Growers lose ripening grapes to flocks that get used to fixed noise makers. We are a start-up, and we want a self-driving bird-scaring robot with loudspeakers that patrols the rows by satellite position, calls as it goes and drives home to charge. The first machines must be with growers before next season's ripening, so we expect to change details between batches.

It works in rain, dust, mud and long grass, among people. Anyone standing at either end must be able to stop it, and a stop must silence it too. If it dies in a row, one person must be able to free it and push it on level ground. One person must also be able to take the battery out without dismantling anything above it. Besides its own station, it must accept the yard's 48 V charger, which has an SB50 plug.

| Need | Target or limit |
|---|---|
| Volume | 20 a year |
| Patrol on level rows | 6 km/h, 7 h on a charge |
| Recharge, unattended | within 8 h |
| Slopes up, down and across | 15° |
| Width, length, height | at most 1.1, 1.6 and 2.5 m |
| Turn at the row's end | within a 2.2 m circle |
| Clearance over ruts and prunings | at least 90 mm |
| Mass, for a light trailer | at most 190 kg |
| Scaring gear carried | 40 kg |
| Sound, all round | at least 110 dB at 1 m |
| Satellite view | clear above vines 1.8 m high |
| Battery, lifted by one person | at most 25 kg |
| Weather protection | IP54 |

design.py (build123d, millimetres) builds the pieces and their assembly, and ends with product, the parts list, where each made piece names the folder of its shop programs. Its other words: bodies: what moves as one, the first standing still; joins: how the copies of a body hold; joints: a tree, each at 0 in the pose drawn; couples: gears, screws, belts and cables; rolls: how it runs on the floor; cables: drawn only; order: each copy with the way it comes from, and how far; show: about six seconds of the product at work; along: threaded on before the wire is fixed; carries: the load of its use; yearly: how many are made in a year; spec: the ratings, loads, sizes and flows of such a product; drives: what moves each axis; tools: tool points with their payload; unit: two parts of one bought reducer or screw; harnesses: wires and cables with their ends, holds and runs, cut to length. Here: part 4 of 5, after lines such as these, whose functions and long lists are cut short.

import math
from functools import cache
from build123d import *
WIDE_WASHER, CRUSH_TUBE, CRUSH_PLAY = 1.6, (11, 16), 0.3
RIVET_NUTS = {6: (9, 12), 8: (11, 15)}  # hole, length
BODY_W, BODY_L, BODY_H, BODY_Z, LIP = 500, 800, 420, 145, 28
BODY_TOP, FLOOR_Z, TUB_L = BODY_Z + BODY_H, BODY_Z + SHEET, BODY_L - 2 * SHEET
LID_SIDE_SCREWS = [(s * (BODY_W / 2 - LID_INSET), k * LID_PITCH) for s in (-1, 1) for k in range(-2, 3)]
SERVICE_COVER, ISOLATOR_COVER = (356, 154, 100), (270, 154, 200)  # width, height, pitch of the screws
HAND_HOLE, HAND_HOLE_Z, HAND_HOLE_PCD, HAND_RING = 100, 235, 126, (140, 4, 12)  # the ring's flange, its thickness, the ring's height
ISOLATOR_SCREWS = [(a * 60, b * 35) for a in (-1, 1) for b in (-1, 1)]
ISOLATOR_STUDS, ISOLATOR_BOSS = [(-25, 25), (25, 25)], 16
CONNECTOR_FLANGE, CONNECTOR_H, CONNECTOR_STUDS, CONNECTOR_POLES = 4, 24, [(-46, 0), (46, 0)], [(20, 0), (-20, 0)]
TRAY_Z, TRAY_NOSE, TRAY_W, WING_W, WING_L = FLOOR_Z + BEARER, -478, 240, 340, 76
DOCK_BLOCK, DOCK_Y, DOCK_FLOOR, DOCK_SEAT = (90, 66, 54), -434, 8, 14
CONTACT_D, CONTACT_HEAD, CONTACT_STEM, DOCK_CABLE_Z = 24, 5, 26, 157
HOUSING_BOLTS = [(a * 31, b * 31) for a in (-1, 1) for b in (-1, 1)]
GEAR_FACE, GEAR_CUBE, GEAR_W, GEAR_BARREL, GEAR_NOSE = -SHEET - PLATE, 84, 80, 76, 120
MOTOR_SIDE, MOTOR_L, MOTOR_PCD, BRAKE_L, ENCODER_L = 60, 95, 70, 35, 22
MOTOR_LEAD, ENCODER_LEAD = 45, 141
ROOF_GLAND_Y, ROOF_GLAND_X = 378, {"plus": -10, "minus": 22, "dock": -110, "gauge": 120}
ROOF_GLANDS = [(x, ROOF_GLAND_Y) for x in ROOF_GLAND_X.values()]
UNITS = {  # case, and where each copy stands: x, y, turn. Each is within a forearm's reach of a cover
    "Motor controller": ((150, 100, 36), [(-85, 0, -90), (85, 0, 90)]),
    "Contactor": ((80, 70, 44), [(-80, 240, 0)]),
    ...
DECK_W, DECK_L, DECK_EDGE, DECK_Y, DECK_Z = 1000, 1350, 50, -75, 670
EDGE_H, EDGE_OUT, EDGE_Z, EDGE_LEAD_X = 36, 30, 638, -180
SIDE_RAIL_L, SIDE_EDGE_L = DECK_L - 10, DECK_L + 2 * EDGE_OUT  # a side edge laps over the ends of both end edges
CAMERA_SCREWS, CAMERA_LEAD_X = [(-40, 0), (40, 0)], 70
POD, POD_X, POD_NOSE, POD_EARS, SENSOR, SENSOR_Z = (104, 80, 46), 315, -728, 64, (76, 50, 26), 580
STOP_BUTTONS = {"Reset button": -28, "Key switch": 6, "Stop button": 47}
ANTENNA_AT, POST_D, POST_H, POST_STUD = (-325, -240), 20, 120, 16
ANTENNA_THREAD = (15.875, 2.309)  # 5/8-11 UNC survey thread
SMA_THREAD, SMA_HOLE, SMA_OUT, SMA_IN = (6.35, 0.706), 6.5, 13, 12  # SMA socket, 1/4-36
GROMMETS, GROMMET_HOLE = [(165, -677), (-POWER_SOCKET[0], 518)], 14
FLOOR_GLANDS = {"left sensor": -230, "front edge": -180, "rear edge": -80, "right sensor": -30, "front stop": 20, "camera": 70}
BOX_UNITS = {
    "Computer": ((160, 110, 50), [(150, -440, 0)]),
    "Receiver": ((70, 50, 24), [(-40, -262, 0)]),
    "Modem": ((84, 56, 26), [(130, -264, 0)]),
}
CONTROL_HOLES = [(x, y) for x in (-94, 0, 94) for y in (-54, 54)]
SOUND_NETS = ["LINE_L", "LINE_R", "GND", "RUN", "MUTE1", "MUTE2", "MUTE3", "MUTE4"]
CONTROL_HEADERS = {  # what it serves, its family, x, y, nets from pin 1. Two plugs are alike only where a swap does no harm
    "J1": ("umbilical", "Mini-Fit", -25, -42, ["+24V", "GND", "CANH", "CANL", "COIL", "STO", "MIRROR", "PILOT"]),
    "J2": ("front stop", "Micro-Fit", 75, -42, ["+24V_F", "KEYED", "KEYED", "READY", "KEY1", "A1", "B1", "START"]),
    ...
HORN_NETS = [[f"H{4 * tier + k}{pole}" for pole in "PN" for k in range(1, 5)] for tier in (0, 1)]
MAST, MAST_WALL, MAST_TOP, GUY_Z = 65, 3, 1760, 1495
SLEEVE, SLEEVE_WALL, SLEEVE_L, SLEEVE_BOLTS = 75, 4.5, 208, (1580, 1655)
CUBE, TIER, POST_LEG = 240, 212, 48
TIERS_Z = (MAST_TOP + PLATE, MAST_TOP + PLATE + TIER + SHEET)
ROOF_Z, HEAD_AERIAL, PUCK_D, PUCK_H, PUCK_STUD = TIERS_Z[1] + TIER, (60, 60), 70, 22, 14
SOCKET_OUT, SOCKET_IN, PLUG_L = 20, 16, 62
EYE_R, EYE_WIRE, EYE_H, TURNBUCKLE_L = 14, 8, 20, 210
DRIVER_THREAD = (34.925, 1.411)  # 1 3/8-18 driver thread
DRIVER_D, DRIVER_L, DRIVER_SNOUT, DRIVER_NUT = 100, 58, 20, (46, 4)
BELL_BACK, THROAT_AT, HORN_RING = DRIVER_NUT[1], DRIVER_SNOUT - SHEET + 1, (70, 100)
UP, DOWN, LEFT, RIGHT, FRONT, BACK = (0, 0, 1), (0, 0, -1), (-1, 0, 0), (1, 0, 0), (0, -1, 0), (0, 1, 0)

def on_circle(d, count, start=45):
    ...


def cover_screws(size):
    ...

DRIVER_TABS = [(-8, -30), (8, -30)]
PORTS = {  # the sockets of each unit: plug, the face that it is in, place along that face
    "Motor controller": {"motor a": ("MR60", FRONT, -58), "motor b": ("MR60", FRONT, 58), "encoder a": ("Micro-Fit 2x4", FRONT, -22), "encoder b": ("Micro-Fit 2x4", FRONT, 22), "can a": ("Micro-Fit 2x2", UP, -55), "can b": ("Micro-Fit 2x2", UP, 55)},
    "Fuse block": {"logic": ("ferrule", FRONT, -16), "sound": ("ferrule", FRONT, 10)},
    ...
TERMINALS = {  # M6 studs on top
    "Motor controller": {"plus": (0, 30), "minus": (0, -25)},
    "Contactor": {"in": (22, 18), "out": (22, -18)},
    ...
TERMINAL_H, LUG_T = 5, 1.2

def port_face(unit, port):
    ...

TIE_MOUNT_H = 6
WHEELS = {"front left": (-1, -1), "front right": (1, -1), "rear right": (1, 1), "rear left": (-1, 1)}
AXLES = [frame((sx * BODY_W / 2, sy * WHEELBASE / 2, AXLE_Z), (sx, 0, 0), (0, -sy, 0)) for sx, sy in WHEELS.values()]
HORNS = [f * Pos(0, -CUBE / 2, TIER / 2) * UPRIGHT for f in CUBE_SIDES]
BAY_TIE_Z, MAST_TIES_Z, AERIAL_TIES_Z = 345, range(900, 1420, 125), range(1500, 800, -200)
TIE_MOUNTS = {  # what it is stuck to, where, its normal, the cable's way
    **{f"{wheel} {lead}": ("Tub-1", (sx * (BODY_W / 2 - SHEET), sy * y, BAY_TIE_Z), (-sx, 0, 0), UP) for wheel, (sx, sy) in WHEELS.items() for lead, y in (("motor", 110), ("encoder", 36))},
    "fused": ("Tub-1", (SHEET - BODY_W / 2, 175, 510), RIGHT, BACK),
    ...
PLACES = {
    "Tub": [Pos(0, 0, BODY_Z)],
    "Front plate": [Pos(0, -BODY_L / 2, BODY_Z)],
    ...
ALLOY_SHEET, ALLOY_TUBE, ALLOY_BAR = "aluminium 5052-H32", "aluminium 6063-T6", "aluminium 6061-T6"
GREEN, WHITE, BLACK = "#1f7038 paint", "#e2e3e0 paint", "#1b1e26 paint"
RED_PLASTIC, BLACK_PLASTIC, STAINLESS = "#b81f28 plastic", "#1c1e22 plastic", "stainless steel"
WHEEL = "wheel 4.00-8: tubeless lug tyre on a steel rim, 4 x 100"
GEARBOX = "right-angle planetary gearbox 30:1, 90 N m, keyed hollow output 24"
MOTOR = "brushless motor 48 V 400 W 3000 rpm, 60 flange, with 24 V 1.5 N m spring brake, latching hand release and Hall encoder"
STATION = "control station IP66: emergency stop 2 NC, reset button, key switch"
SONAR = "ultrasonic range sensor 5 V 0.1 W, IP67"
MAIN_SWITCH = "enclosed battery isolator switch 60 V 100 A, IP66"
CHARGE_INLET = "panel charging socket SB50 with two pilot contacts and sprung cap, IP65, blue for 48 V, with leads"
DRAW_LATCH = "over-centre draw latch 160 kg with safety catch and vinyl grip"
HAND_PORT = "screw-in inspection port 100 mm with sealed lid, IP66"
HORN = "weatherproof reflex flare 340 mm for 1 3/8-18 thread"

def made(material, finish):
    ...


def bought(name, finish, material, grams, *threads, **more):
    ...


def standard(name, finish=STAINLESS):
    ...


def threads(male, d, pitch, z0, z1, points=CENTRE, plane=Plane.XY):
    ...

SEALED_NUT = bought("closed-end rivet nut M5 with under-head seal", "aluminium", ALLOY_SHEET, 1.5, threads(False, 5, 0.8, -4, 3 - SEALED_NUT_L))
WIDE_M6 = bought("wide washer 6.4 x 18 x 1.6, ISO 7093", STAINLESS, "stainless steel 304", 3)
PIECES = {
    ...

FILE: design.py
    "Body gasket": made("foam", "black rubber"),
    "Service gasket": made("foam", "black rubber"),
    "Isolator gasket": made("foam", "black rubber"),
    "Box gasket": made("foam", "black rubber"),
    "Case gasket": made("foam", "black rubber"),
    "Vent filter": made("felt", "#4a4c50 plastic"),
    "Mounting pad": made("rubber EPDM", "black rubber"),
    "Dock block": made("PA12", BLACK_PLASTIC),
    "Dock contact": made("brass C360", "nickel"),
    "Contact washer": WIDE_M6,
    "Bearing housing": made(ALLOY_BAR, "aluminium"),
    "Axle": made("steel C45", "zinc steel"),
    "Hub": made("steel C45", BLACK),
    "Hub washer": made("steel C45", BLACK),
    "Drive cradle": made("ASA", BLACK_PLASTIC),
    "Inner spacer": made("mild steel S235", "steel"),
    "Outer spacer": made("mild steel S235", "steel"),
    "Bearing outer ring": standard("BEARING 6205", "steel"),
    "Bearing inner ring": standard("BEARING 6205", "steel"),
    "Bore circlip": bought("circlip DIN 472 52 x 2", "blackened steel", "spring steel", 9, flexible=True),
    "Shaft circlip": bought("circlip DIN 471 25 x 1.2", "blackened steel", "spring steel", 2, flexible=True),
    "Shaft seal": bought("double-lip shaft seal 32 x 52 x 7", "black rubber", "rubber NBR", 14),
    "Drive key": bought("parallel key DIN 6885 A 8 x 7 x 50", "steel", "steel C45", 21),
    "Hub key": bought("parallel key DIN 6885 A 8 x 7 x 28", "steel", "steel C45", 12),
    "Tyre": bought(WHEEL, "black rubber", "rubber NR", 2800),
    "Rim": bought(WHEEL, WHITE, "steel DC01", 1850),
    "Valve": bought(WHEEL, "black rubber", "rubber EPDM", 15),
    "Gearbox": bought(GEARBOX, "aluminium", "aluminium A380", 3000, threads(False, 8, 1.25, GEAR_W / 2, GEAR_W / 2 - 20, HOUSING_BOLTS), threads(False, 5, 0.8, GEAR_NOSE, GEAR_NOSE - 14, on_circle(MOTOR_PCD, 4), Plane.YZ)),
    "Gearbox output": bought(GEARBOX, "steel", "steel C45", 450),
    "Gearbox input": bought(GEARBOX, "steel", "steel C45", 250),
    "Motor": bought(MOTOR, BLACK, "aluminium A380", 950),
    "Motor rotor": bought(MOTOR, "steel", "steel C45", 400),
    "Motor brake": bought(MOTOR, "zinc steel", "steel C45", 380),
    "Brake lever": bought(MOTOR, "#b81f28 paint", "steel C45", 70),
    "Motor encoder": bought(MOTOR, BLACK_PLASTIC, "PA6", 60),
    "Battery": bought("slide-in LiFePO4 battery pack 51.2 V 50 Ah with handles, BMS protection, thermistor and charge gauge on CAN", "#22272a plastic", "ABS", 22000),
    "Battery connector": bought("floating blind-mate battery connector 60 V 75 A, with signal contacts and their lead", BLACK_PLASTIC, "PBT-GF30", 150),
    "Battery latch": bought(DRAW_LATCH, STAINLESS, "stainless steel 304", 75),
    "Latch grip": bought(DRAW_LATCH, "#b8402e plastic", "PVC", 15),
    "Battery keeper": bought("keeper for draw latch", STAINLESS, "stainless steel 304", 14),
    "Isolator": bought(MAIN_SWITCH, BLACK_PLASTIC, "PC", 650, threads(False, 5, 0.8, 0, 12, ISOLATOR_SCREWS)),
    "Isolator knob": bought(MAIN_SWITCH, "#a9adb0 plastic", "PC", 25),
    "Isolator lamp": bought(MAIN_SWITCH, "#cfe0d8 plastic", "PC", 1),
    "Charge socket": bought(CHARGE_INLET, "#1d3f8f plastic", "PC", 70),
    "Charge cap": bought(CHARGE_INLET, "#1d3f8f plastic", "PC", 11),
    "Breather": bought("membrane breather plug M12", BLACK_PLASTIC, "PA6", 4, threads(True, 12, 1.5, 0, -10)),
    "Hand ring": bought(HAND_PORT, BLACK_PLASTIC, "ASA", 50, threads(False, HAND_HOLE, 3, 0, HAND_RING[2])),
    "Hand lid": bought(HAND_PORT, BLACK_PLASTIC, "ASA", 50, threads(True, HAND_HOLE, 3, 2, HAND_RING[2])),
    "Motor controller": bought("dual brushless motor controller 60 V, 2 x 30 A peak, with isolated CAN, safe torque off and 24 V brake outputs", "#2b2f36 paint", ALLOY_TUBE, 600),

    "Contactor": bought("single-pole DC contactor 60 V 100 A with precharge and mirror contact, coil 24 V 4 W", BLACK_PLASTIC, "PBT-GF30", 350),
    "Fuse block": bought("blade fuse block 58 V with minus rail: 5 and 7.5 A", BLACK_PLASTIC, "PBT-GF30", 100),
    "Main fuse": bought("two-way fuse holder with common input: 40 A and 15 A, 58 V", RED_PLASTIC, "PBT-GF30", 130),
    "Minus bar": bought("busbar 150 A, five M6 studs", BLACK_PLASTIC, "PBT-GF30", 185),
    "Converter": bought("isolated DC-DC converter 48 V to 24 V 10 A, with adjustable current limit", "aluminium", ALLOY_TUBE, 300),
    "Charge diode": bought("ideal diode module 60 V 20 A, two inputs", "aluminium", ALLOY_TUBE, 90),
    "Computer": bought("fanless computer 24 V 20 W with CAN, PoE and line out", "#3a3d42 paint", ALLOY_TUBE, 950),
    "Receiver": bought("RTK satellite receiver with inertial unit, USB 5 V 1 W", "#2a4f86 paint", ALLOY_TUBE, 90),
    "Modem": bought("LTE modem, USB 5 V 3 W", "#3a3d42 paint", ALLOY_TUBE, 120),
    "Deck": made(ALLOY_SHEET, WHITE),
    "Deck rail": made(ALLOY_TUBE, WHITE),
    "Front bar": made(ALLOY_TUBE, WHITE),
    "Rear bar": made(ALLOY_TUBE, WHITE),
    "Bar spacer": made(ALLOY_TUBE, "aluminium"),
    "Mast bar": made(ALLOY_TUBE, WHITE),
    "Riser A": made(ALLOY_TUBE, "aluminium"),
    "Riser B": made(ALLOY_TUBE, "aluminium"),
    "Riser seat": made(ALLOY_SHEET, "aluminium"),
    "Camera housing": made("PA12", RED_PLASTIC),
    "Camera face": made("PA12", RED_PLASTIC),
    "Sensor pod": made("PA12", "#8a1c22 plastic"),
    "Camera": bought("stereo depth camera, PoE 5 W, IP65, with Ethernet lead", "#0c0d10 paint", ALLOY_TUBE, 300, threads(False, 4, 0.7, 0, 9, CAMERA_SCREWS)),
    "Camera gland": standard("GLAND M12", BLACK_PLASTIC),
    "Camera gland nut": standard("ISO4035 M12x1.5"),
    "Range sensor": bought(SONAR, BLACK_PLASTIC, "ABS", 70),
    "Transducer": bought(SONAR, WHITE, ALLOY_BAR, 6),
    "Edge rail": bought("mounting rail for safety edge, 1 m", "aluminium", ALLOY_TUBE, 145),
    "Safety edge": bought("contact safety edge with lead, and link to a side edge, 1 m", "#33363d rubber", "rubber EPDM", 450),
    "Side rail": bought("mounting rail for safety edge, 1.34 m", "aluminium", ALLOY_TUBE, 194),
    "Side edge": bought("contact safety edge with 8.2 kohm end resistor, 1.41 m", "#33363d rubber", "rubber EPDM", 635),
    "Front stop station": bought(STATION, "#f0b80e plastic", "PC", 220),
    "Rear stop station": bought(STATION, "#9a2424 plastic", "PC", 220),
    "Stop button": bought(STATION, "#d42a18 plastic", "PC", 45),
    "Reset button": bought(STATION, BLACK_PLASTIC, "PC", 25),
    "Key switch": bought(STATION, "chrome", "zinc", 50),
    "Cable boot": bought(STATION, BLACK_PLASTIC, "PA6", 8),
    "Antenna post": made(ALLOY_BAR, "aluminium"),
    "Post pad": made(ALLOY_SHEET, WHITE),
    "Antenna": bought("LTE antenna, 5/8-11 mount, with coax lead", "white plastic", "ASA", 180, threads(False, *ANTENNA_THREAD, 0, POST_STUD + 3)),
    "Box shell": made(ALLOY_SHEET, WHITE),
    "Box left wall": made(ALLOY_SHEET, WHITE),
    "Box right wall": made(ALLOY_SHEET, WHITE),
    "Box lid": made(ALLOY_SHEET, WHITE),
    "Display rest": made(ALLOY_SHEET, WHITE),
    "Display surround": made("PA12", "#45484f plastic"),
    "Display gasket": made("foam", "black rubber"),
    "Display seal": made("foam", "black rubber"),
    "Display": bought("sunlight-readable touch display 8 inch, IP65 front, USB-C 5 V 6 W", "#566f7a plastic", "glass", 380),
    "Lid latch": bought("over-centre draw latch 75 mm", STAINLESS, "stainless steel 304", 45),
    "Lid keeper": bought("keeper for draw latch", STAINLESS, "stainless steel 304", 14),
    "Control board": made("FR4", "green"),
    "Amplifier board": made("FR4", "green"),
    "Case shell": made(ALLOY_SHEET, BLACK),
    "Case front wall": made(ALLOY_SHEET, BLACK),
    "Case rear wall": made(ALLOY_SHEET, BLACK),
    "Case lid": made(ALLOY_SHEET, BLACK),
    "Vent hood": made("ASA", BLACK_PLASTIC),
    "Case filter": made("felt", "#4a4c50 plastic"),
    "Mast": made(ALLOY_TUBE, BLACK),
    "Mast spacer": made(ALLOY_TUBE, "aluminium"),
    "Head sleeve": made(ALLOY_TUBE, BLACK),
    "Sleeve bush": made(ALLOY_TUBE, "aluminium"),
    "Head collar": made(ALLOY_TUBE, BLACK),
    "Mast foot": made(ALLOY_SHEET, BLACK),
    "Mast gusset": made(ALLOY_SHEET, BLACK),
    "Head floor": made(ALLOY_SHEET, BLACK),
    "Head shelf": made(ALLOY_SHEET, BLACK),
    "Head roof": made(ALLOY_SHEET, BLACK),
    "Satellite antenna": bought("dual-band satellite antenna IP67, sealed M16 stud, with coax lead", BLACK_PLASTIC, "ASA", 150, threads(True, 16, 1.5, 0, -PUCK_STUD)),
    "Head post": made(ALLOY_SHEET, BLACK),
    "Head sill": made(ALLOY_SHEET, BLACK),
    "Horn panel": made(ALLOY_SHEET, BLACK),
    "Panel gasket": made("foam", "black rubber"),
    "Horn ring": made("foam", "black rubber"),
    "Horn bell": bought(HORN, BLACK, "aluminium 1050-H14", 850, threads(False, *DRIVER_THREAD, BELL_BACK, THROAT_AT)),
    "Rim trim": bought(HORN, "#2c303a rubber", "rubber EPDM", 38),
    "Throat nut": bought("thin lock nut 1 3/8-18", "aluminium", ALLOY_BAR, 10, threads(False, *DRIVER_THREAD, 0, DRIVER_NUT[1])),
    "Reflex cone": bought(HORN, BLACK, "aluminium 1050-H14", 170),
    "Reflector cap": bought(HORN, "#d6d4d0 paint", "aluminium 1050-H14", 30),
    "Horn driver": bought("loudspeaker compression driver 16 ohm 30 W, 1 3/8-18 thread", "#55585c paint", "aluminium A380", 1100, threads(True, *DRIVER_THREAD, 0, DRIVER_SNOUT)),
    "Deck eye": bought("eye bolt M8 x 55", STAINLESS, "stainless steel 316", 68, threads(True, 8, 1.25, 0, -55)),
    "Mast eye": bought("eye bolt M8 x 75", STAINLESS, "stainless steel 316", 76, threads(True, 8, 1.25, 0, -75)),
    "Eye nut": bought("eye nut M8", STAINLESS, "stainless steel 316", 55, threads(False, 8, 1.25, -6, 6)),
    "Turnbuckle": bought("rigging screw M6, jaw and swage", "#dcdcd8 paint", "stainless steel 316", 140, threads(False, 6, 1, -5, -10, plane=Plane.XZ)),
    "Panel socket": bought("sealed panel socket M17, 8 pins", "nickel", "brass C360", 45, threads(True, 16, 1.5, 0, -SOCKET_IN), threads(True, 17, 1, SOCKET_OUT - 8, SOCKET_OUT)),
    "Power socket": bought("sealed panel socket M17, 2 power pins 14 A", "nickel", "brass C360", 45, threads(True, 16, 1.5, 0, -SOCKET_IN), threads(True, 17, 1, SOCKET_OUT - 8, SOCKET_OUT)),
    "Aerial socket": bought("sealed SMA bulkhead socket with pigtail", "brass", "brass C360", 6, threads(True, *SMA_THREAD, 0, SMA_OUT)),
    "Aerial nut": bought("SMA panel nut 1/4-36", "brass", "brass C360", 0.4, threads(False, *SMA_THREAD, 0, 2)),
    "Cable plug": bought("sealed cable plug M17, 8 pins", BLACK_PLASTIC, "PA6", 40, threads(False, 17, 1, -8, 0)),
    "Sound plug": bought("sealed cable plug M17, 8 pins, yellow", "#d9cf62 plastic", "PA6", 40, threads(False, 17, 1, -8, 0)),
    "Power plug": bought("sealed cable plug M17, 2 power pins 14 A", BLACK_PLASTIC, "PA6", 40, threads(False, 17, 1, -8, 0)),
    "Small gland": standard("GLAND M12", BLACK_PLASTIC),
    "Large gland": standard("GLAND M16", BLACK_PLASTIC),
    "Small gland nut": standard("ISO4035 M12x1.5"),
    "Breather nut": standard("ISO4035 M12x1.5"),
    "Large gland nut": standard("ISO4035 M16x1.5"),
    "Socket nut": standard("ISO4035 M16x1.5"),
    "Antenna nut": standard("ISO4035 M16x1.5"),
    "Grommet": bought("grommet 10 x 14 x 2", "black rubber", "rubber EPDM", 1),
    "Sill grommet": bought("grommet 10 x 14 x 3", "black rubber", "rubber EPDM", 1),
    "Tie mount": bought("adhesive cable tie mount 20 x 20", BLACK_PLASTIC, "PA6", 1),
    "Board screw": standard("ISO7380 M3x6"),
    "Display screw": standard("ISO7380 M4x10"),
    "Hood screw": standard("ISO7380 M4x10"),
    "Face screw": standard("ISO7380 M4x12"),
    "Charge screw": standard("ISO7380 M4x12"),
    "Ring screw": standard("ISO7380 M4x12"),
    "Camera screw": standard("ISO4762 M4x12"),
    "Sensor screw": standard("ISO7380 M4x35"),
    "Lid screw": standard("ISO7380 M5x16"),
    "Cover screw": standard("ISO7380 M5x16"),
    "Hatch screw": standard("ISO7380 M5x12"),
    "Isolator screw": standard("ISO7380 M5x12"),
    "Panel screw": standard("ISO7380 M5x16"),
    "Motor screw": standard("ISO4762 M5x16"),
    "Bracket screw": standard("ISO7380 M6x16"),
    "Mounting screw": standard("ISO7380 M5x16"),
    "Station screw": standard("ISO7380 M6x16"),
    "Rest screw": standard("ISO7380 M6x16"),
    "Hanger screw": standard("ISO7380 M6x20"),
    "Hanger washer": WIDE_M6,
    "Jaw screw": standard("ISO7380 M6x20"),
    "Riser screw": standard("ISO4762 M6x16"),
    "Riser washer": WIDE_M6,
    "Deck stud": standard("ISO4026 M8x35"),
    "Deck washer": standard("ISO7089 M8"),
    "Deck nut": standard("ISO7040 M8"),
    "Housing screw": standard("ISO4762 M8x35"),
    "Post screw": standard("ISO4762 M8x20"),
    "Catch bolt": standard("ISO4017 M6x16"),
    "Runner screw": standard("ISO10642 M4x16"),
    "Hub bolt": standard("ISO4017 M10x25", "blackened steel"),
    "Foot bolt": standard("ISO4017 M10x75"),
    "Sleeve bolt": standard("ISO4017 M10x90", "blackened steel"),
    "Wheel bolt": standard("ISO4017 M12x16", "zinc steel"),
    "Equipment nut": standard("ISO10511 M4"),
    "Box nut": standard("ISO10511 M4"),
    "Dock nut": standard("ISO10511 M4"),
    "Connector nut": standard("ISO10511 M4"),
    "Runner nut": standard("ISO10511 M4"),
    "Plate nut": standard("ISO7040 M5"),
    "Bracket nut": standard("ISO7040 M6"),
    "Catch nut": standard("ISO7040 M6"),
    "Deck eye nut": standard("ISO7040 M8"),
    "Foot nut": standard("ISO7040 M10"),
    "Sleeve nut": standard("ISO7040 M10"),
    "Loop nut": standard("ISO4035 M10"),
    "Loop lock nut": standard("ISO7040 M10"),
    "Contact nut": standard("ISO4035 M6"),
    "Charge nut": standard("CLINCH M4"),
    "Ring nut": standard("CLINCH M4"),
    "Lid nut": SEALED_NUT,
    "Cover nut": SEALED_NUT,
    "Hatch nut": standard("CLINCH M5"),
    "Panel nut": SEALED_NUT,
    "Riser nut": standard("CLINCH M6"),
    "Mounting nut": SEALED_NUT,
    "Equipment stud": standard("STUD M4x12"),
    "Box stud": standard("STUD M4x12"),
    "Dock stud": standard("STUD M4x16"),
    "Connector stud": standard("STUD M4x16"),
    "Runner pin": standard("STUD M4x6"),
    "Plate stud": standard("STUD M5x16"),
    "Standoff": standard("STANDOFF M3x10"),
    "Face insert": standard("INSERT M4x8", "brass"),
    "Sensor insert": standard("INSERT M4x8", "brass"),
    "Display insert": standard("INSERT M4x8", "brass"),
    "Hood insert": standard("INSERT M4x8", "brass"),
    "Rivet nut": bought("flush rivet nut M6", STAINLESS, "stainless steel 304", 3, threads(False, 6, 1, 0, -12)),
    "Rail nut": bought("flush rivet nut M8", STAINLESS, "stainless steel 304", 5, threads(False, 8, 1.25, 0, -RIVET_NUTS[8][1])),
    "Latch rivet": standard("RIVET 4x4", "aluminium"),
    "Keeper rivet": standard("RIVET 4x4", "aluminium"),
    "Edge rivet": standard("RIVET 4x4", "aluminium"),
    "Seat rivet": standard("RIVET 4x8", "aluminium"),
    "Clamp rivet": standard("RIVET 4x5", "aluminium"),
}
for piece, entry in PIECES.items():
    if "bought" not in entry:
        entry["folder"] = piece.lower().replace(" ", "_")


def every(*pieces):
    return [f"{piece}-{k + 1}" for piece in pieces for k in range(len(PLACES[piece]))]


def share(k, among, *pieces):
    """The copies that belong to the k-th of several like assemblies."""
    return [copy for piece in pieces for n in [len(PLACES[piece]) // among] for copy in every(piece)[k * n : (k + 1) * n]]


def joined(how, copies, hosts):
    """Copies, dealt out evenly to their hosts."""
    return [[copy, hosts[k * len(hosts) // len(copies)], how] for k, copy in enumerate(copies)]


BEARING_RINGS = ("Bearing outer ring", "Bearing inner ring")
STATIONS = every("Front stop station", "Rear stop station")
END_PLATES = every("Front plate", "Rear plate")
POSTS = every("Head post")
POSTS_BESIDE = [POSTS[4 * (k // 4) + (k + side) % 4] for k in range(8) for side in (0, 1)]  # the two of each window
WALL_OF_NUT = [wall for wall, size in (("Tub-1", SERVICE_COVER), ("Rear plate-1", SERVICE_COVER), ("Tub-1", ISOLATOR_COVER)) for _ in cover_screws(size)]
SILLS = every("Head sill")
JOINS = [
    # TIG seams; the deck is stitched to its tubes. The corners of deck, lids and end plates are welded shut too, and drawn open
    *joined("weld", every("Front plate", "Rear plate", "Bulkhead", "Tray bearer"), ["Tub-1"]),
    *joined("weld", every("Tray bearer"), ["Battery tray-1"]),
    *joined("weld", every("Bulkhead"), ["Tunnel roof-1"]),
    *joined("weld", every("Clamp lug"), every("Bulkhead")),
    *joined("weld", 2 * every("Bulkhead", "Tunnel roof"), END_PLATES),
    *joined("weld", every("Deck rail", "Front bar", "Rear bar", "Mast bar", "Post pad"), ["Deck-1"]),
    *joined("weld", every("Post pad"), ["Deck rail-1"]),
    *joined("weld", 2 * every("Front bar", "Rear bar", "Mast bar"), every("Deck rail")),
    *joined("weld", every("Box left wall", "Box right wall", "Case front wall", "Case rear wall"), every("Box shell", "Case shell")),
    *joined("weld", every("Mast", "Mast gusset"), ["Mast foot-1"]),
    *joined("weld", every("Mast gusset"), ["Mast-1"]),
    *joined("weld", every("Head sleeve", "Head sleeve", "Head floor"), every("Head floor", "Head collar", "Head collar")),
    *joined("weld", POSTS, every("Head floor", "Head roof")),
    *joined("weld", POSTS, ["Head shelf-1"]),
    *joined("weld", [sill for k in range(8) for sill in 2 * share(k, 8, "Head sill")], POSTS_BESIDE),
    *joined("weld", SILLS[::2] + SILLS[1::2], every("Head floor", "Head shelf", "Head shelf", "Head roof")),
    # Clinch parts are pressed into the single sheets, before these are welded
    *joined("press", every("Riser nut", "Charge nut", "Ring nut"), ["Tub-1"]),
    *joined("press", every("Hatch nut"), ["Rear plate-1"]),
    *joined("press", every("Dock stud", "Connector stud", "Runner pin"), ["Battery tray-1"]),
    *joined("press", every("Plate stud"), ["Tunnel roof-1"]),
    *joined("press", every("Equipment stud"), ["Equipment plate-1"]),
    *joined("press", every("Box stud") + every("Standoff")[: len(CONTROL_HOLES)], ["Box shell-1"]),
    *joined("press", every("Standoff")[len(CONTROL_HOLES) :], ["Case shell-1"]),
    # Rivet nuts
    *joined("crimp", every("Lid nut")[: len(LID_SIDE_SCREWS)], ["Tub-1"]),
    *joined("crimp", every("Lid nut")[len(LID_SIDE_SCREWS) :], END_PLATES),
    *joined("crimp", every("Cover nut"), WALL_OF_NUT),
    *joined("crimp", every("Mounting nut"), ["Deck-1"]),
    *joined("crimp", every("Rail nut"), every("Deck rail")),
    *joined("crimp", every("Panel nut"), POSTS_BESIDE),
    *joined("crimp", every("Rivet nut")[:-2], ["Front bar-1"]),
    *joined("crimp", every("Rivet nut")[-2:], ["Rear bar-1"]),
    *joined("press", every("Face insert"), ["Camera housing-1"]),
    *joined("press", every("Sensor insert"), every("Sensor pod")),
    *joined("press", every("Display insert"), ["Display surround-1"]),
    *joined("press", every("Hood insert"), every("Vent hood")),
    # Axle cartridges. Of each sealed bearing only the two rings are drawn
    *joined("press", every("Bearing inner ring"), every("Axle")),
    *joined("press", every("Shaft seal"), every("Bearing housing")),
    *joined("snap", every("Bore circlip"), every("Bearing housing")),
    *joined("snap", every("Shaft circlip"), every("Axle")),
    # Rigging and grommets
    *joined("linked", every("Jaw screw"), every("Deck eye")),
    *joined("snap", every("Grommet"), ["Deck-1"]),
    *joined("snap", every("Sill grommet"), ["Front plate-1"]),
    # Epoxy that bears the coating oven keeps the crush spacers in place until their bolts go in
    *joined("glue", every("Bar spacer"), every("Front bar", "Rear bar")),
    *joined("glue", every("Mast spacer"), ["Mast-1"]),
    # A safety edge slides onto its rail, and its glued end caps keep it there
    *joined("glue", every("Safety edge", "Side edge"), every("Edge rail", "Side rail")),
    # Cradles, seals, filters and tie mounts
    *joined("glue", every("Drive cradle"), ["Tub-1"]),
    *joined("glue", every("Vent filter", "Box gasket", "Case gasket"), every("Box left wall", "Box lid", "Case lid")),
    *joined("glue", every("Case filter"), ["Case shell-1"]),
    *joined("glue", every("Tie mount"), [host for host, *_ in TIE_MOUNTS.values()]),
]


# Order of assembly
#
# Screws without a lock nut get thread locker. Screws, studs and rivets that pass a wall of body or boxes get sealant,
# and the bearing housings, the isolator, the hand holes' rings and the charge socket are bedded in it. Neither is drawn


def place_of(copy):
    piece, _, number = copy.rpartition("-")
    return Plane(PLACES[piece][int(number) - 1])


def tidy(vector):
    return [round(v, 4) + 0.0 for v in vector]


def put(copies, way=None, travel=30):
    copies = [copies] if isinstance(copies, str) else copies
    return {"put": copies, **({"from": tidy(way), "travel": travel} if way is not None else {})}


def fit(copies, travel=30, side=1):
    """Steps that bring copies in along their own axes, those of one direction together."""
    steps = {}
    for copy in copies:
        steps.setdefault(tuple(tidy(place_of(copy).z_dir * side)), []).append(copy)
    return [put(some, way, travel) for way, some in steps.items()]


def lead_in(copies, path):
    """The same for a way of several moves, which path works out from each copy's place."""
    steps = {}
    for copy in copies:
        steps.setdefault(tuple(tuple(tidy(move)) for move in path(place_of(copy))), []).append(copy)
    return [{"put": some, "path": moves} for moves, some in steps.items()]


def through_top(place):
    inward = [-math.copysign(50, v) for v in (place.origin.X, place.origin.Y)]
    return place.z_dir * 18, (0, 0, BODY_TOP - 90 - place.origin.Z), (*inward, 0), (0, 0, 140)


def down_the_bay(place):
    """In between the tub's lip and the tunnel, and outward to the wall."""
    return (0, 0, 20), (-math.copysign(22, place.origin.X), 0, 0), (0, 0, BODY_H)


def through_head(place):
    """To the middle of its tier, and out where a horn's panel will be."""
    tier = int(place.origin.Z > TIERS_Z[1])
    rise = TIERS_Z[tier] + TIER / 2 - place.origin.Z
    lift = math.copysign(15, rise)
    return (0, 0, lift), (-place.origin.X, -place.origin.Y, 0), (0, 0, rise - lift), Plane(HORNS[4 * tier]).z_dir * CUBE


def hook(*copies):
    """A latch's loop goes over its keeper, and is drawn down."""
    latch = place_of(copies[0])
    return {"put": list(copies), "path": [tidy(latch.y_dir * 6), tidy(latch.z_dir * 30)]}


def group(name, *steps):
    return {"group": name, "steps": list(steps)}


def clinched(name, sheet, *steps):
    """A single sheet with its clinch parts, under the press."""
    return group(name, put(sheet), *steps)


def wheel_steps(k, wheel):
    own = lambda *pieces: share(k, 4, *pieces)
    out, bearings = Plane(AXLES[k]).z_dir, [list(pair) for pair in zip(*map(own, BEARING_RINGS))]
    return [
        group(f"{wheel} gearmotor", put(own("Gearbox", "Gearbox output", "Gearbox input")), *fit(own("Motor", "Motor rotor", "Motor brake", "Brake lever", "Motor encoder"), 40), *fit(own("Motor screw"), 170)),
        {"put": [f"@{wheel} gearmotor"], "path": down_the_bay(Plane(AXLES[k]))},
        group(f"{wheel} axle", put(own("Axle")), put(bearings[1], -out, 140), put(own("Outer spacer", "Inner spacer"), -out, 130), put(bearings[0], -out, 100), put(own("Shaft circlip"), -out, 85)),
        group(f"{wheel} cartridge", put(own("Bearing housing")), put(f"@{wheel} axle", out, 160), put(own("Bore circlip"), out, 60), put(own("Shaft seal"), out, 60), *fit(own("Drive key", "Hub key"), 60)),
        put(f"@{wheel} cartridge", out, 100), *fit(own("Housing screw"), 100), put(own("Hub"), out, 60), *fit(own("Hub washer")), *fit(own("Hub bolt"), 40),
        put(own("Rim", "Tyre", "Valve"), out, 100), *fit(own("Wheel bolt"), 70),
    ]


def horn_steps(k):
    own, out = lambda piece: share(k, 8, piece), Plane(HORNS[k]).z_dir
    return [
        group(f"driver {k + 1}", put(own("Horn driver")), put(own("Horn panel"), out), put(own("Throat nut"), out)),
        put(own("Panel gasket"), out), put(f"@driver {k + 1}", out, 130), put(own("Panel screw"), out, 300),
    ]


def lid_steps(k, name):
    own = lambda piece: share(k, 2, piece)
    return [
        group(f"{name} lid", put(f"{name} lid-1"), *fit(own("Lid keeper")), *fit(own("Keeper rivet")), put(f"{name} gasket-1", DOWN, 50)),
        put(f"@{name} lid", UP, 50), *map(hook, own("Lid latch")), *fit(own("Latch rivet")),
    ]


def bar_steps(k, name):
    spacers = [put(copy, LEFT if place_of(copy).origin.X < 0 else RIGHT, 50) for copy in share(k, 2, "Bar spacer")]
    return [group(name.lower(), put(f"{name}-1"), *spacers), put(f"@{name.lower()}", DOWN, 60)]


def mounts_on(*hosts):
    return [copy for copy, (host, *_) in zip(every("Tie mount"), TIE_MOUNTS.values()) if host.startswith(hosts)]


SMALL, SMALL_NUTS, LARGE, LARGE_NUTS = every("Small gland"), every("Small gland nut"), every("Large gland"), every("Large gland nut")
STANDOFFS, BOARD_SCREWS, IN_BOX = every("Standoff"), every("Board screw"), len(CONTROL_HOLES)
IN_ROOF, SOCKET_NUTS = len(ROOF_GLANDS), every("Socket nut")
ORDER = [
    clinched("tub", "Tub-1", *fit(every("Riser nut", "Charge nut", "Ring nut"), 100)),
    clinched("tray", "Battery tray-1", *fit(every("Dock stud", "Connector stud", "Runner pin"), 100, -1)),
    clinched("roof", "Tunnel roof-1", *fit(every("Plate stud"), 100, -1)), clinched("rear plate", "Rear plate-1", *fit(every("Hatch nut"), 100)),
    *[group(f"bulkhead {k}", put(f"Bulkhead-{k}"), put(f"Clamp lug-{k}", way)) for k, way in ((1, LEFT), (2, RIGHT))],
    put("@tub"), put("Front plate-1", FRONT), put(every("Tray bearer"), BACK, 810), put("@tray", FRONT, 640), put("@bulkhead 1", BACK, 810), put("@bulkhead 2", BACK, 810), put("@roof", BACK, 810), put("@rear plate", BACK),
    *fit(every("Riser seat")), *fit(every("Seat rivet")), *lead_in(mounts_on("Tub")[:-1], through_top), {"put": mounts_on("Tub")[-1:], "path": [[0, 0, 40], [0, 200, 0]]}, {"put": mounts_on("Bulkhead"), "path": [[-20, 0, 0], [0, 0, 200]]},
    *[{"put": [copy], "path": [[-sx * 8, -sy * 30, 0], [0, 0, 263], [-sx * 25, 0, 0], [0, 0, 170]]} for copy, (sx, sy) in zip(("Axle bracket A-1", "Axle bracket B-1", "Axle bracket A-2", "Axle bracket B-2"), WHEELS.values())],
    *fit(every("Bracket screw")),
    *[step for k in range(4) for step in (group(f"loop {k + 1}", put(share(k, 4, "Tie down loop")), *fit(share(k, 4, "Loop nut"), 30, -1)), put(f"@loop {k + 1}", FRONT if k < 2 else BACK))],
    *lead_in(every("Bracket nut", "Loop lock nut"), through_top), *fit(every("Cover nut", "Lid nut"), 250), *lead_in(every("Drive cradle"), down_the_bay),
    *fit(every("Hand ring")), *fit(every("Charge socket", "Charge cap")), *fit(every("Ring screw", "Charge screw"), 250),
    put(every("Riser A", "Riser B"), UP), *fit(every("Riser washer"), 60), *fit(every("Riser screw"), 250),
    *[step for k, wheel in enumerate(WHEELS) for step in wheel_steps(k, wheel)],
    *fit(every("Breather", "Power socket") + ["Panel socket-1"]), {"put": SMALL[:IN_ROOF], "path": [[0, 0, -60], [0, 60, 0]]}, {"put": SMALL_NUTS[:IN_ROOF], "path": [[0, 0, 20], [0, 60, 0]]}, *lead_in(every("Breather nut") + SOCKET_NUTS[::5], through_top),
    group("equipment", put("Equipment plate-1"), *fit(every("Equipment stud"), 20, -1), *fit(every(*UNITS) + mounts_on("Equipment")), *fit(every("Equipment nut"), 70)),
    put("@equipment", UP, 170), *fit(every("Plate nut"), 160),
    group("isolator", put("Isolator cover-1"), put(every("Isolator", "Isolator knob", "Isolator lamp"), LEFT, 40), *fit(every("Isolator screw"))), put("Isolator gasket-1", LEFT), put("@isolator", LEFT, 40),
    group("dock", put("Dock block-1"), put(every("Dock contact"), DOWN), *fit(every("Contact washer"), 60), *fit(every("Contact nut")[:2], 60), *fit(every("Contact nut")[2:], 60)),
    put("Sill grommet-1", FRONT, 20), put("@dock", DOWN), *fit(every("Dock nut"), 60),
    put(every("Battery runner"), FRONT, 700), *fit(every("Runner screw")), *fit(every("Runner nut")), put("Battery connector-1", BACK, 220), *fit(every("Connector nut"), 220), put("Battery-1", FRONT, 700),
    group("battery clamp", put(every("Catch bracket")), *fit(every("Battery keeper")), *[hook(*share(k, 2, "Battery latch", "Latch grip")) for k in range(2)], put("Battery clamp-1", UP, 100), *fit(every("Clamp rivet"))),
    {"put": ["@battery clamp"], "path": [[0, 0, 18], [0, -140, 0]]}, *fit(every("Catch bolt")), {"put": every("Catch nut"), "path": [[0, 0, 20], [0, -WING_L, 0]]},
    *fit(every("Hand lid")), put("Hatch-1", BACK, 40), *fit(every("Hatch screw")), put("Body gasket-1", UP), put("Body lid-1", UP), *fit(every("Lid screw")),
    group("deck", put("Deck-1"), put(every("Deck rail"), DOWN, 60), *bar_steps(0, "Front bar"), *bar_steps(1, "Rear bar"), put(every("Mast bar"), DOWN, 60), put("Post pad-1", DOWN),
          *fit(every("Rivet nut", "Rail nut", "Mounting nut", "Grommet") + mounts_on("Deck", "Mast bar")), *fit(every("Deck stud")), *fit(every("Edge rail", "Side rail")), *fit(every("Edge rivet")), put(every("Safety edge"), LEFT, DECK_W + 10), put(every("Side edge"), FRONT, SIDE_EDGE_L + 10),
          *fit(every("Deck eye"), 70), *fit(every("Deck eye nut")), put("Antenna post-1", UP), put("Post screw-1", DOWN), put("Antenna-1", UP),
          group("mast", put("Mast foot-1"), put("Mast-1", UP), *[put(copy, place_of(copy).x_dir, 70) for copy in every("Mast gusset")], *[put(copy, UP, 290) for copy in every("Mast spacer")],
                put("Mast eye-1", FRONT, 90), put("Eye nut-1", BACK), *fit(mounts_on("Mast-1"))),
          put("@mast", UP), put("Mast foot-2", DOWN), *fit(every("Foot bolt"), 90), *fit(every("Foot nut"))),
    put("@deck", UP, 110), *fit(every("Deck washer"), 200), *fit(every("Deck nut"), 200),
    group("camera", put("Camera housing-1"), *fit(every("Face insert", "Camera gland")), *fit(every("Camera gland nut"), 130), put("Camera-1", FRONT, 50), *fit(every("Camera screw"), 100), put("Camera face-1", FRONT), *fit(every("Face screw"))),
    put("@camera", DOWN),
    *[step for k in range(2) for step in (group(f"pod {k + 1}", put(share(k, 2, "Sensor pod")), *fit(share(k, 2, "Sensor insert"), 40), *fit(share(k, 2, "Range sensor", "Transducer")), *fit(share(k, 2, "Sensor screw"), 45)), put(f"@pod {k + 1}", DOWN))],
    *fit(every("Hanger washer"), 120), *fit(every("Hanger screw"), 120),
    group("box", put("Box shell-1"), *fit(every("Box stud") + STANDOFFS[:IN_BOX], 20, -1), put("Box left wall-1", LEFT), put("Box right wall-1", RIGHT), put("Vent filter-1", RIGHT),
          *fit(SMALL[IN_ROOF:-1] + LARGE[:1] + every("Panel socket")[1::3]), *fit(SMALL_NUTS[IN_ROOF:-1] + LARGE_NUTS[:1] + SOCKET_NUTS[1::3]), put("Aerial socket-1", FRONT), put("Aerial nut-1", BACK),
          group("display", put("Display surround-1"), *fit(every("Display insert")), put("Display seal-1", BACK, 40), put("Display-1", BACK, 40), put("Display gasket-1", BACK)), put("@display", FRONT), *fit(every("Display screw")),
          put(every("Control board", *BOX_UNITS), UP, 240), *fit(every("Box nut") + BOARD_SCREWS[:IN_BOX], 240)),
    put(every("Mounting pad"), UP), put("@box", UP, 40),
    group("case", put("Case shell-1"), *fit(STANDOFFS[IN_BOX:], 20, -1), put("Case front wall-1", FRONT), put("Case rear wall-1", BACK), *fit(SMALL[-1:] + LARGE[1:]), *fit(SMALL_NUTS[-1:] + LARGE_NUTS[1:]),
          *[step for k in range(2) for step in (group(f"hood {k + 1}", put(share(k, 2, "Vent hood")), *fit(share(k, 2, "Hood insert"))), put(f"@hood {k + 1}", RIGHT if k else LEFT))],
          *fit(every("Hood screw")), *fit(every("Case filter"), 30, -1), put("Amplifier board-1", UP, 250), *fit(BOARD_SCREWS[IN_BOX:], 250)),
    put("@case", UP, 40), *fit(every("Mounting screw"), 270), put("Display rest-1", UP), *fit(every("Rest screw")),
    *[put([station, *share(k, 2, *STOP_BUTTONS, "Cable boot")], UP) for k, station in enumerate(STATIONS)], *fit(every("Station screw"), 90),
    group("head", put("Head floor-1"), put("Head sleeve-1", DOWN), put("Head collar-1", DOWN, SLEEVE_L + 10), put(POSTS[:4], UP), put("Head shelf-1", UP), put(POSTS[4:], UP), put("Head roof-1", UP),
          *fit(SILLS, 70), *fit(every("Panel nut"), 250), *fit(every("Panel socket")[2:4]), put("Satellite antenna-1", UP),
          *lead_in(SOCKET_NUTS[2:4] + ["Aerial socket-2", "Antenna nut-1"] + mounts_on("Head"), through_head), put("Aerial nut-2", DOWN)),
    put("@head", UP, SLEEVE_L + 20), *fit(every("Sleeve bolt"), 100), *fit(every("Sleeve bush")), *fit(every("Sleeve nut")), *[step for k in range(8) for step in horn_steps(k)],
    *fit(every("Horn ring")), *fit(every("Horn bell", "Rim trim", "Reflex cone", "Reflector cap"), 300),
    {"put": ["Cable plug-1"], "path": [[0, -30, 0], [0, 0, -60], [0, -350, 0]]}, *fit(every("Cable plug", "Power plug")[1:]), *fit(every("Sound plug")),
    *fit(every("Service gasket")), *fit(every("Service cover")), *fit(every("Cover screw"), 250),
    *lid_steps(0, "Box"), *lid_steps(1, "Case"), *fit(every("Turnbuckle")), *fit(every("Jaw screw")),
]


# Wiring
#
# Rails
#   BAT      battery, 51.2 V, through its connector to the main fuse holder: 40 A to the isolator, 15 A from the chargers
#   CHARGE   dock or blue socket, 57 V, 8 A. Each has a diode, so that its contacts are dead; both join ahead of the isolator,
#            so the robot charges while it is switched off, and off is off on a charger too
#   +48V     isolator, 36 A: the contactor's input stud, and from that stud the fuse block
#   +48V_M   contactor: both motor controllers, which are set to draw 31 A together at most
#   +24V     converter 1, behind a 5 A fuse, 3.2 A, limited to 5 A. Two 3 A blade fuses on the control board share it:
#   +24V_C   1.6 A: computer, with the camera, display, receiver and modem that it feeds
#   +24V_F   1.6 A: stop circuit, brakes and the 5 V regulator
#   COIL     +24V_F through stop relay 1, 0.2 A: contactor
#   STO      COIL through stop relay 2, 1.2 A: the controllers' safe torque off inputs, and the four brakes
#   +24V_S   converter 2, behind a 7.5 A fuse, 6.7 A, limited to 8 A: amplifier board, by "Sound feed" and "Sound supply"
#   +5V      control board, 0.2 A: microcontroller, safety edges and range sensors
# Each controller drives the two motors of its side ("motor" leads, 10.5 A, 21 A peak), and their Hall encoders and brakes ("encoder" leads).
# A lifted brake lever opens its motor's TEMP loop. MIRROR is live while the contactor is open. A charging plug ties PILOT to ground.
# Stop stations, safety edges and range sensors go to the control board's J2 to J7, each by the cable of its name.
# The front edge leads on to the left side edge, and the rear edge to the right one, through their end caps. These links are not drawn.
# CAN runs from the computer through the control board, the umbilical and both controllers to the battery's gauge, and is terminated at both ends.
# Two wires in one screw terminal share a twin ferrule. Solder cups get glue-lined shrink sleeves, which are not drawn

CUT_LENGTHS = {  # free lengths between ends and holds
    "Battery plus": [220, 100],
    "Battery minus": [220, 150],
    "Gauge lead": [275, 170, 275],
    "Fused lead": [250, 185],
    "Switched lead": [220, 250],
    "Block plus": [140],
    "Block minus": [110],
    "Left plus": [215],
    "Right plus": [245],
    "Left minus": [190],
    "Right minus": [230],
    "Logic input": [295, 205],
    "Sound input": [70],
    "Sound feed": [400],
    "Dock lead": [340, 360, 674, 41, 41],
    "Charge lead": [230, 215],
    "Charge plus": [155],
    "Charge minus": [68],
    "Body loom": [50, 300, 270, 332, 115, 290],
    "Controller link": [235],
    "motor": [130, 170],
    "encoder": [125, 165],
    "Umbilical": [170, 225],
    "Front stop": [380, 225],
    "Rear stop": [195],
    "Rear stop lead": [232, 346, 372, 160],
    "Front edge": [295, 210],
    "Rear edge": [325, 375, 141, 249, 283, 210],
    "Left sensor": [250, 210],
    "Right sensor": [190, 362, 210],
    "Computer": [225],
    "Sound": [165],
    "Line in": [325],
    "Camera lead": [95, 145, 230],
    "Display lead": [285],
    "Receiver lead": [150],
    "Modem lead": [170],
    "Modem aerial": [160, 465],
    "Head pigtail": [485, 125],
    "Satellite lead": [250, 201, 201, 201, 325],
    "Satellite pigtail": [160],
    "Sound lead": [185, 450, 140],
    "Sound supply": [475, 120],
    "Mast cables": [125, 275, 125, 275, 126, 126, 126, 126, 310, 111, 204],
    "Lower loom": [290, 110, 110, 110, 110],
    "Upper loom": [290, 110, 110, 110, 110],
}
CORE_COLOURS = ("white", "brown", "green", "yellow", "grey", "pink", "blue", "red")  # DIN 47100
INSERTS = {"Panel socket": ("M17 8", 1.8), "Power socket": ("M17 2", 5)}  # plug, pitch of the solder cups


def end(copy, by, at, out, row=RIGHT, **more):
    """An end, given in the copy's own frame."""
    place = place_of(copy)
    way = lambda v: tidy((place.from_local_coords(v) - place.origin).normalized())
    return {"on": copy, "by": by, "at": tidy(place.from_local_coords(at)), "out": way(out), "row": way(row), **more}


def port(copy, name, **more):
    unit = copy.rpartition("-")[0]
    face = port_face(unit, name)
    plug = PORTS[unit][name][0]
    return end(copy, plug, face.origin, face.z_dir, **({"pitch": 10} if plug == "ferrule" else {"keyed": "label"}), **more)


def lug(copy, at, out, axis=UP):
    """A ring lug on a stud; out is in the robot's frame."""
    return {**end(copy, "ring M6", at, RIGHT, axis), "out": tidy(Vector(out).normalized())}


def stud(copy, name, out, over=0):
    """over: how many lugs lie under this one."""
    unit = copy.rpartition("-")[0]
    return lug(copy, (*TERMINALS[unit][name], UNITS[unit][0][2] + TERMINAL_H + over * LUG_T), out)


def header(ref, board="Control board-1"):
    return {"board": board, "ref": ref, "fitted_in_place": True, "keyed": "label"}


def solder_cups(copy):
    return end(copy, "solder", (0, 0, -SOCKET_IN), DOWN, pitch=INSERTS[copy.rpartition("-")[0]][1])


def plug_on(copy, plug):
    return {**end(plug, INSERTS[copy.rpartition("-")[0]][0], (0, 0, PLUG_L), UP), "on": copy, "drawn": plug, "keyed": "coded insert"}


def gland(copy):
    place = place_of(copy)
    return {"by": copy, "at": tidy(place.origin + place.z_dir * 8), "along": tidy(place.z_dir)}


def tie(name, d):
    copy = every("Tie mount")[list(TIE_MOUNTS).index(name)]
    place = place_of(copy)
    return {"tie": copy, "at": tidy(place.origin + place.z_dir * (TIE_MOUNT_H + d / 2 + 0.3)), "along": tidy(place.x_dir)}


def heavy(net, colour, amps, mm2=10):
    return {"wires": [[net, "a.1", "b.1", f"{mm2} mm2 flex {colour}", amps]]}


def pair(net, amps, minus="a.2"):
    return {"wires": [[net, "a.1", "b.1", "1.5 mm2 red", amps], ["GND", minus, "b.2", "1.5 mm2 black", amps]]}


def cable(kind, d, nets=(), amps=0.1, ends="ab"):
    cores = [[net, str(pin), str(pin), colour, amps] for pin, (net, colour) in enumerate(zip(nets, CORE_COLOURS), 1) if net]
    return {"kind": kind, "d": d, "from": ends[0], "to": ends[1], **({"cores": cores} if cores else {"amps": amps})}


def harness(name, after, carries, *runs, cover=None, lengths=None):
    """Runs list ends, holds and points in turn. Ends are lettered, and holds numbered, as they first appear."""
    ends, holds, ways, cuts = {}, {}, [], iter(CUT_LENGTHS.get(lengths or name, ()))
    for run in runs:
        via = []
        for k, stop in enumerate(run, 1):
            if isinstance(stop, dict):
                known, fresh = (holds, f"h{len(holds) + 1}") if "along" in stop else (ends, "abcde"[len(ends) % 5])
                key = next((key for key, seen in known.items() if seen == stop), fresh)
                known[key] = stop
                via += [key] if k == len(run) else [key, next(cuts, 0)]
            else:
                via.append(tidy(stop))
        ways.append({"via": via, "cover": cover} if cover else via)
    return {"name": name, "after": after, "ends": ends, "holds": holds, "runs": ways, **({"cables": [carries]} if "kind" in carries else carries)}


BODY_WIRED, DECK_WIRED, HEAD_WIRED = "Battery-1", "Sound plug-1", "Socket nut-4"
DOCK_FORK = {"at": (0, -410, DOCK_CABLE_Z), "along": BACK}
FRONT_FORK, REAR_FORK = {"at": (-128, -335, 533), "along": BACK}, {"at": (-100, -10, 525), "along": BACK}
CAN_NETS = ["STO", "GND", "CANH", "CANL"]
THREADED = {"fitted_in_place": True}


def drive_leads(k, wheel):
    (sx, sy), boss = WHEELS[wheel], MOTOR_SIDE / 2 + 6
    controller, channel = f"Motor controller-{1 if sx < 0 else 2}", "a" if sx * sy < 0 else "b"
    return [
        harness(f"{wheel} motor", BODY_WIRED, cable("3x1.5 cable", 7.1, "UVW", 10.5),
                [end(f"Motor-{k + 1}", "lead", (boss, 0, MOTOR_LEAD), RIGHT, UP), tie(f"{wheel} motor", 7.1), (sx * 215, sy * 72, 420), port(controller, f"motor {channel}")], lengths="motor"),
        harness(f"{wheel} encoder", BODY_WIRED, cable("8x0.14 screened cable", 5.4, ["HALL_5V", "HALL_A", "HALL_B", "HALL_C", "HALL_0V", "TEMP", "BRAKE_P", "BRAKE_N"], 0.3),
                [end(f"Motor encoder-{k + 1}", "lead", (boss, 0, ENCODER_LEAD - MOTOR_L - BRAKE_L), RIGHT, UP), tie(f"{wheel} encoder", 5.4), (sx * 215, sy * 26, 418), port(controller, f"encoder {channel}")], lengths="encoder"),
    ]


def to_board(ref, kind, d, *run, amps=0.1):
    name, *_, nets = CONTROL_HEADERS[ref]
    return harness(name.capitalize(), DECK_WIRED, cable(kind, d, nets, amps), [*run, header(ref)])


def head_loom(tier, name, *points, fork):
    own = HORN_NETS[tier]
    wires = [[net, f"a.{pin + 1}", f"{'bcde'[pin % 4]}.{pin // 4 + 1}", f"0.5 mm2 {CORE_COLOURS[pin]}", 1.1] for pin, net in enumerate(own)]
    tabs = [end(copy, "spade 4.8", (0, DRIVER_TABS[0][1], -DRIVER_L - 1), DOWN, pitch=2 * DRIVER_TABS[1][0]) for copy in share(tier, 2, "Horn driver")]
    return harness(name, HEAD_WIRED, {"wires": wires}, [solder_cups(f"Panel socket-{3 + tier}"), *points, fork], *[[fork, tab] for tab in tabs], cover="ties")


STOP_ENDS = [end(copy, "lead", (0, 0, 20), UP) for copy in every("Cable boot")]
EDGE_ENDS = [end(copy, "lead", (EDGE_LEAD_X, -EDGE_H / 2, 12), FRONT) for copy in every("Safety edge")]
SENSOR_ENDS = [end(copy, "lead", (0, 0, 0), DOWN) for copy in every("Range sensor")]
ISOLATOR_LUGS = [lug("Isolator-1", (*at, -ISOLATOR_BOSS), out, DOWN) for at, out in zip(ISOLATOR_STUDS, (BACK, (0, 1, -1)))]
BATTERY_LUGS = [lug("Battery connector-1", (*at, CONNECTOR_H), UP) for at in CONNECTOR_POLES]
DOCK_LUGS = [lug(copy, (0, 0, DOCK_SEAT + WIDE_WASHER + 3), BACK) | {"after": "Contact nut-2"} for copy in every("Dock contact")]
MAST_TIES = [tie(f"mast {z}", 15) for z in MAST_TIES_Z]
EYE_TIE = {"tie": "Mast eye-1", "at": (EYE_WIRE + 0.3, -MAST / 2 - EYE_H, GUY_Z + EYE_R), "along": UP}
THROUGH = dict(zip([*ROOF_GLAND_X, *FLOOR_GLANDS, "antenna", "sound", "umbilical", "lower horns", "upper horns", "supply"], map(gland, SMALL + LARGE)))

HARNESSES = [
    harness("Battery plus", BODY_WIRED, heavy("BAT", "red", 36), [BATTERY_LUGS[0], (-18, 262, 328), (-12, 355, 345), THROUGH["plus"], (-18, 362, 455), stud("Main fuse-1", "in", (2, 3, 0)) | THREADED]),
    harness("Battery minus", BODY_WIRED, heavy("GND", "black", 36), [BATTERY_LUGS[1], (20, 262, 328), (22, 355, 345), THROUGH["minus"], (20, 350, 460), stud("Minus bar-1", "battery", (1, 5, 0)) | THREADED]),
    harness("Gauge lead", BODY_WIRED, cable("2x2x0.5 twisted pair cable", 6, [None, *CAN_NETS[1:]]),
            [end("Battery connector-1", "lead", (0, -8, CONNECTOR_H), UP), (25, 290, 272), (105, 368, 335), THROUGH["gauge"], (128, 352, 452), (130, 310, 450), tie("gauge", 6), (140, 200, 440), (125, 120, 495), (92, 68, 500), port("Motor controller-2", "can b") | THREADED]),
    harness("Fused lead", BODY_WIRED, heavy("BAT_F", "red", 36), [stud("Main fuse-1", "out", LEFT), (-185, 322, 465), (-222, 240, 505), tie("fused", 6.1), (-215, 90, 512), ISOLATOR_LUGS[0]]),
    harness("Switched lead", BODY_WIRED, heavy("+48V", "red", 36), [ISOLATOR_LUGS[1], (-212, 55, 468), tie("switched", 6.1), (-205, 240, 470), (-120, 262, 473), stud("Contactor-1", "in", LEFT)]),
    harness("Block plus", BODY_WIRED, heavy("+48V", "red", 5.5), [stud("Contactor-1", "in", (1, 1, 0), 1), (5, 308, 485), stud("Fuse block-1", "plus", (-2, -1, 0))]),
    harness("Block minus", BODY_WIRED, heavy("GND", "black", 5.5, 6), [stud("Fuse block-1", "minus", (-1, -2, 0)), (55, 262, 462), stud("Minus bar-1", "block", (3, 1, 0))]),
    harness("Left plus", BODY_WIRED, heavy("+48V_M", "red", 18), [stud("Contactor-1", "out", (-1, -3, 0)), (-66, 140, 482), stud("Motor controller-1", "plus", BACK)]),
    harness("Right plus", BODY_WIRED, heavy("+48V_M", "red", 18), [stud("Contactor-1", "out", (1, -1, 0), 1), (-20, 160, 492), (22, 75, 480), stud("Motor controller-2", "plus", (-1, 2, 0))]),

    harness("Left minus", BODY_WIRED, heavy("GND", "black", 18), [stud("Motor controller-1", "minus", BACK), (-104, 78, 463), (-50, 110, 458), stud("Minus bar-1", "left", (-1, -1, 0))]),
    harness("Right minus", BODY_WIRED, heavy("GND", "black", 18), [stud("Motor controller-2", "minus", BACK), (100, 90, 466), stud("Minus bar-1", "right", (1, -1, 0))]),
    harness("Logic input", BODY_WIRED, pair("+48V_L", 1.8), [port("Fuse block-1", "logic"), (52, 255, 434), (27, 222, 438), (26, 150, 436), tie("logic", 5.5), (18, -70, 432), (42, -96, 442), (72, -98, 440), port("Converter-1", "in")]),
    harness("Sound input", BODY_WIRED, pair("+48V_S", 3.5), [port("Fuse block-1", "sound"), port("Converter-2", "in")]),
    harness("Sound feed", BODY_WIRED, pair("+24V_S", 6.7, "a.3"), [port("Converter-2", "out"), (110, 95, 440), (165, 135, 458), (200, 280, 512), solder_cups("Power socket-1")]),
    harness("Dock lead", BODY_WIRED, {"wires": [["DOCK", "b.1", "a.1", "1.5 mm2 red", 8], ["GND", "c.1", "a.2", "1.5 mm2 black", 8]]},
            [port("Charge diode-1", "dock") | THREADED, (-172, 185, 430), (-172, 320, 428), (-152, 368, 446), (-128, 378, 456), THROUGH["dock"], (-95, 372, 280), (-15, 335, 178), tie("dock floor", 6), (0, 0, 154), (0, -370, DOCK_CABLE_Z), DOCK_FORK],
            *[[DOCK_FORK, contact] for contact in DOCK_LUGS], cover="shrink"),
    harness("Charge lead", BODY_WIRED, pair("SOCKET", 8), [end("Charge socket-1", "lead", (-5, 0, -6), DOWN, BACK), (-190, -172, 388), (-150, -100, 385), tie("charge", 5.5), (-152, 70, 388), (-178, 112, 415), port("Charge diode-1", "socket")]),
    harness("Charge plus", BODY_WIRED, heavy("CHARGE", "red", 8, 2.5), [stud("Charge diode-1", "plus", (-1, 2, 0)), (-134, 210, 447), (-134, 275, 448), stud("Main fuse-1", "charge", (-1, -1, 0))]),
    harness("Charge minus", BODY_WIRED, heavy("GND", "black", 8, 2.5), [stud("Charge diode-1", "minus", (5, 1, 0)), stud("Minus bar-1", "charge", (-5, -1, 0))]),
    harness("Body loom", BODY_WIRED, {"wires": [
        ["+24V", "b.1", "a.1", "0.75 mm2 red", 3.2], ["GND", "b.3", "a.2", "0.75 mm2 black", 1.8], ["CANH", "a.3", "d.3", "0.34 mm2 yellow", 0.1], ["CANL", "a.4", "d.4", "0.34 mm2 green", 0.1],
        ["COIL", "a.5", "e.1", "0.5 mm2 orange", 0.2], ["GND", "b.4", "e.2", "0.5 mm2 black", 0.2], ["STO", "a.6", "d.1", "0.5 mm2 violet", 1.2], ["GND", "b.4", "d.2", "0.5 mm2 black", 1.2],
        ["+24V", "b.2", "e.3", "0.5 mm2 red", 0.1], ["MIRROR", "a.7", "e.4", "0.5 mm2 white", 0.1], ["PILOT", "a.8", "c.1", "0.5 mm2 blue", 0.1], ["GND", "b.3", "c.2", "0.5 mm2 black", 0.1]]},
            [solder_cups("Panel socket-1"), FRONT_FORK], [FRONT_FORK, (-95, -298, 510), (40, -288, 440), port("Converter-1", "out")],
            [FRONT_FORK, (-150, -270, 490), (-195, -205, 402), end("Charge socket-1", "lead", (6, 0, -6), DOWN, BACK)], [FRONT_FORK, REAR_FORK],
            [REAR_FORK, (-88, 42, 510), port("Motor controller-1", "can a")], [REAR_FORK, (-102, 205, 522), port("Contactor-1", "coil")], cover="twisted"),
    harness("Controller link", BODY_WIRED, cable("2x2x0.5 twisted pair cable", 6, CAN_NETS, 0.7), [port("Motor controller-1", "can b"), (-55, -55, 505), (55, -55, 505), port("Motor controller-2", "can a")]),
    *[lead for k, wheel in enumerate(WHEELS) for lead in drive_leads(k, wheel)],
    to_board("J1", "4x2x0.5 screened twisted pair cable", 8.1, plug_on("Panel socket-1", "Cable plug-1"), (-130, -532, 565), THROUGH["umbilical"], (-132, -486, 765), amps=3.2),
    to_board("J2", "8x0.25 cable", 6.3, STOP_ENDS[0], (178, -681, 701), (*GROMMETS[0], DECK_Z), (166, -668, 635), (155, -620, 610), (100, -585, 606), (40, -555, 610), THROUGH["front stop"], (-8, -486, 760)),
    to_board("J3", "8x0.25 cable", 6.3, solder_cups("Panel socket-2"), (-232, -408, 722), (-216, -400, 756), (-196, -390, 745)),
    harness("Rear stop lead", DECK_WIRED, cable("8x0.25 cable", 6.3, CONTROL_HEADERS["J3"][-1]),
            [STOP_ENDS[1], (-165, 490, 685), tie("stop 3", 6.3), tie("stop 2", 6.3), (-400, -170, 675), tie("stop 1", 6.3), (-425, -385, 688), plug_on("Panel socket-2", "Cable plug-2")]),
    to_board("J4", "2x0.5 cable", 5.5, EDGE_ENDS[0], (-180, -735, 592), (-180, -580, 598), THROUGH["front edge"], (-172, -486, 755)),
    to_board("J5", "2x0.5 cable", 5.5, EDGE_ENDS[1], (180, 585, 592), (165, 490, 625), tie("edge 4", 5.5), (-115, 190, 640), tie("edge 3", 5.5), tie("edge 2", 5.5), tie("edge 1", 5.5), (-82, -440, 620), (-80, -510, 608), THROUGH["rear edge"], (-85, -486, 755)),
    to_board("J6", "4x0.34 cable", 5.5, SENSOR_ENDS[0], (-POD_X, -670, SENSOR_Z), (-250, -565, 592), THROUGH["left sensor"], (-210, -486, 755)),
    to_board("J7", "4x0.34 cable", 5.5, SENSOR_ENDS[1], (POD_X, -670, SENSOR_Z), (320, -590, 605), tie("sensor", 5.5), (120, -505, 612), (5, -512, 605), THROUGH["right sensor"], (-48, -486, 755)),
    to_board("J8", "2x2x0.5 twisted pair cable", 6, port("Computer-1", "supply"), (30, -398, 782), amps=1.6),
    to_board("J10", "8x0.14 screened cable", 5.4, solder_cups("Panel socket-5"), (-212, -286, 736), (-184, -322, 750)),
    harness("Line in", DECK_WIRED, cable("3x0.14 screened cable", 4, SOUND_NETS[:3]), [port("Computer-1", "audio"), (100, -450, 800), (0, -400, 800), header("J9")]),
    harness("Camera lead", DECK_WIRED, cable("Cat6", 5.5), [end("Camera-1", "lead", (CAMERA_LEAD_X, 0, 0), DOWN), gland("Camera gland-1"), (CAMERA_LEAD_X, -550, 586), THROUGH["camera"], (82, -552, 730), (122, -584, 722), (156, -560, 694), port("Computer-1", "camera", fitted_in_place=True)]),
    harness("Display lead", DECK_WIRED, cable("USB cable", 4, amps=1.2), [end("Display-1", "USB-C", (0, 0, 0), DOWN, BACK), (70, -612, 742), (160, -620, 705), (198, -570, 690), port("Computer-1", "display")]),
    harness("Receiver lead", DECK_WIRED, cable("USB cable", 4, amps=0.2), [port("Computer-1", "receiver"), (70, -335, 695), (10, -334, 698), port("Receiver-1", "data")]),
    harness("Modem lead", DECK_WIRED, cable("USB cable", 4, amps=0.6), [port("Computer-1", "modem"), (200, -325, 720), (172, -286, 758), port("Modem-1", "data")]),
    harness("Modem aerial", DECK_WIRED, cable("coax", 5.4),
            [end("Antenna-1", "lead", (-24, -16, 0), DOWN), (-352, -285, 756), (-338, -328, 746), THROUGH["antenna"], (-205, -325, 783), (-60, -285, 800), (65, -268, 780), port("Modem-1", "aerial", fitted_in_place=True)]),
    harness("Head pigtail", "Aerial nut-2", cable("coax", 2.8),
            [end("Aerial socket-2", "lead", (0, 0, -SMA_IN), DOWN), (62, 62, 1900), (55, 42, 1978), (92, 8, 2015), (112, 0, 2090), (122, 0, 2160), tie("aerial roof", 2.8), (48, 0, 2160), (22, 0, 2140), end("Satellite antenna-1", "SMA", (0, 0, -PUCK_STUD), DOWN)]),
    harness("Satellite lead", DECK_WIRED, cable("coax", 2.8),
            [end("Aerial socket-2", "SMA", (0, 0, SMA_OUT), UP), (48, 32, 1620), *[tie(f"aerial {z}", 2.8) for z in AERIAL_TIES_Z], (44, -4, 815), (46, -60, 750), end("Aerial socket-1", "SMA", (0, 0, SMA_OUT), UP)]),
    harness("Satellite pigtail", DECK_WIRED, cable("coax", 2.8), [end("Aerial socket-1", "lead", (0, 0, -SMA_IN), DOWN), (25, -268, 745), (-35, -266, 752), port("Receiver-1", "aerial")]),
    harness("Sound lead", DECK_WIRED, cable("8x0.14 screened cable", 5.4, SOUND_NETS),
            [plug_on("Panel socket-5", "Sound plug-1"), (-398, -250, 706), (-368, -205, 686), tie("sound 1", 5.4), (-255, 40, 695), (-245, 165, 755), THROUGH["sound"], (-112, 222, 752), header("J2", "Amplifier board-1")]),
    harness("Sound supply", DECK_WIRED, cable("2x1 rubber cable", 7.7, ["+24V_S", "GND"], 6.7),
            [plug_on("Power socket-1", "Power plug-1"), (*GROMMETS[1], 560), (*GROMMETS[1], DECK_Z), (185, 470, 755), THROUGH["supply"], (108, 240, 752), header("J1", "Amplifier board-1")]),
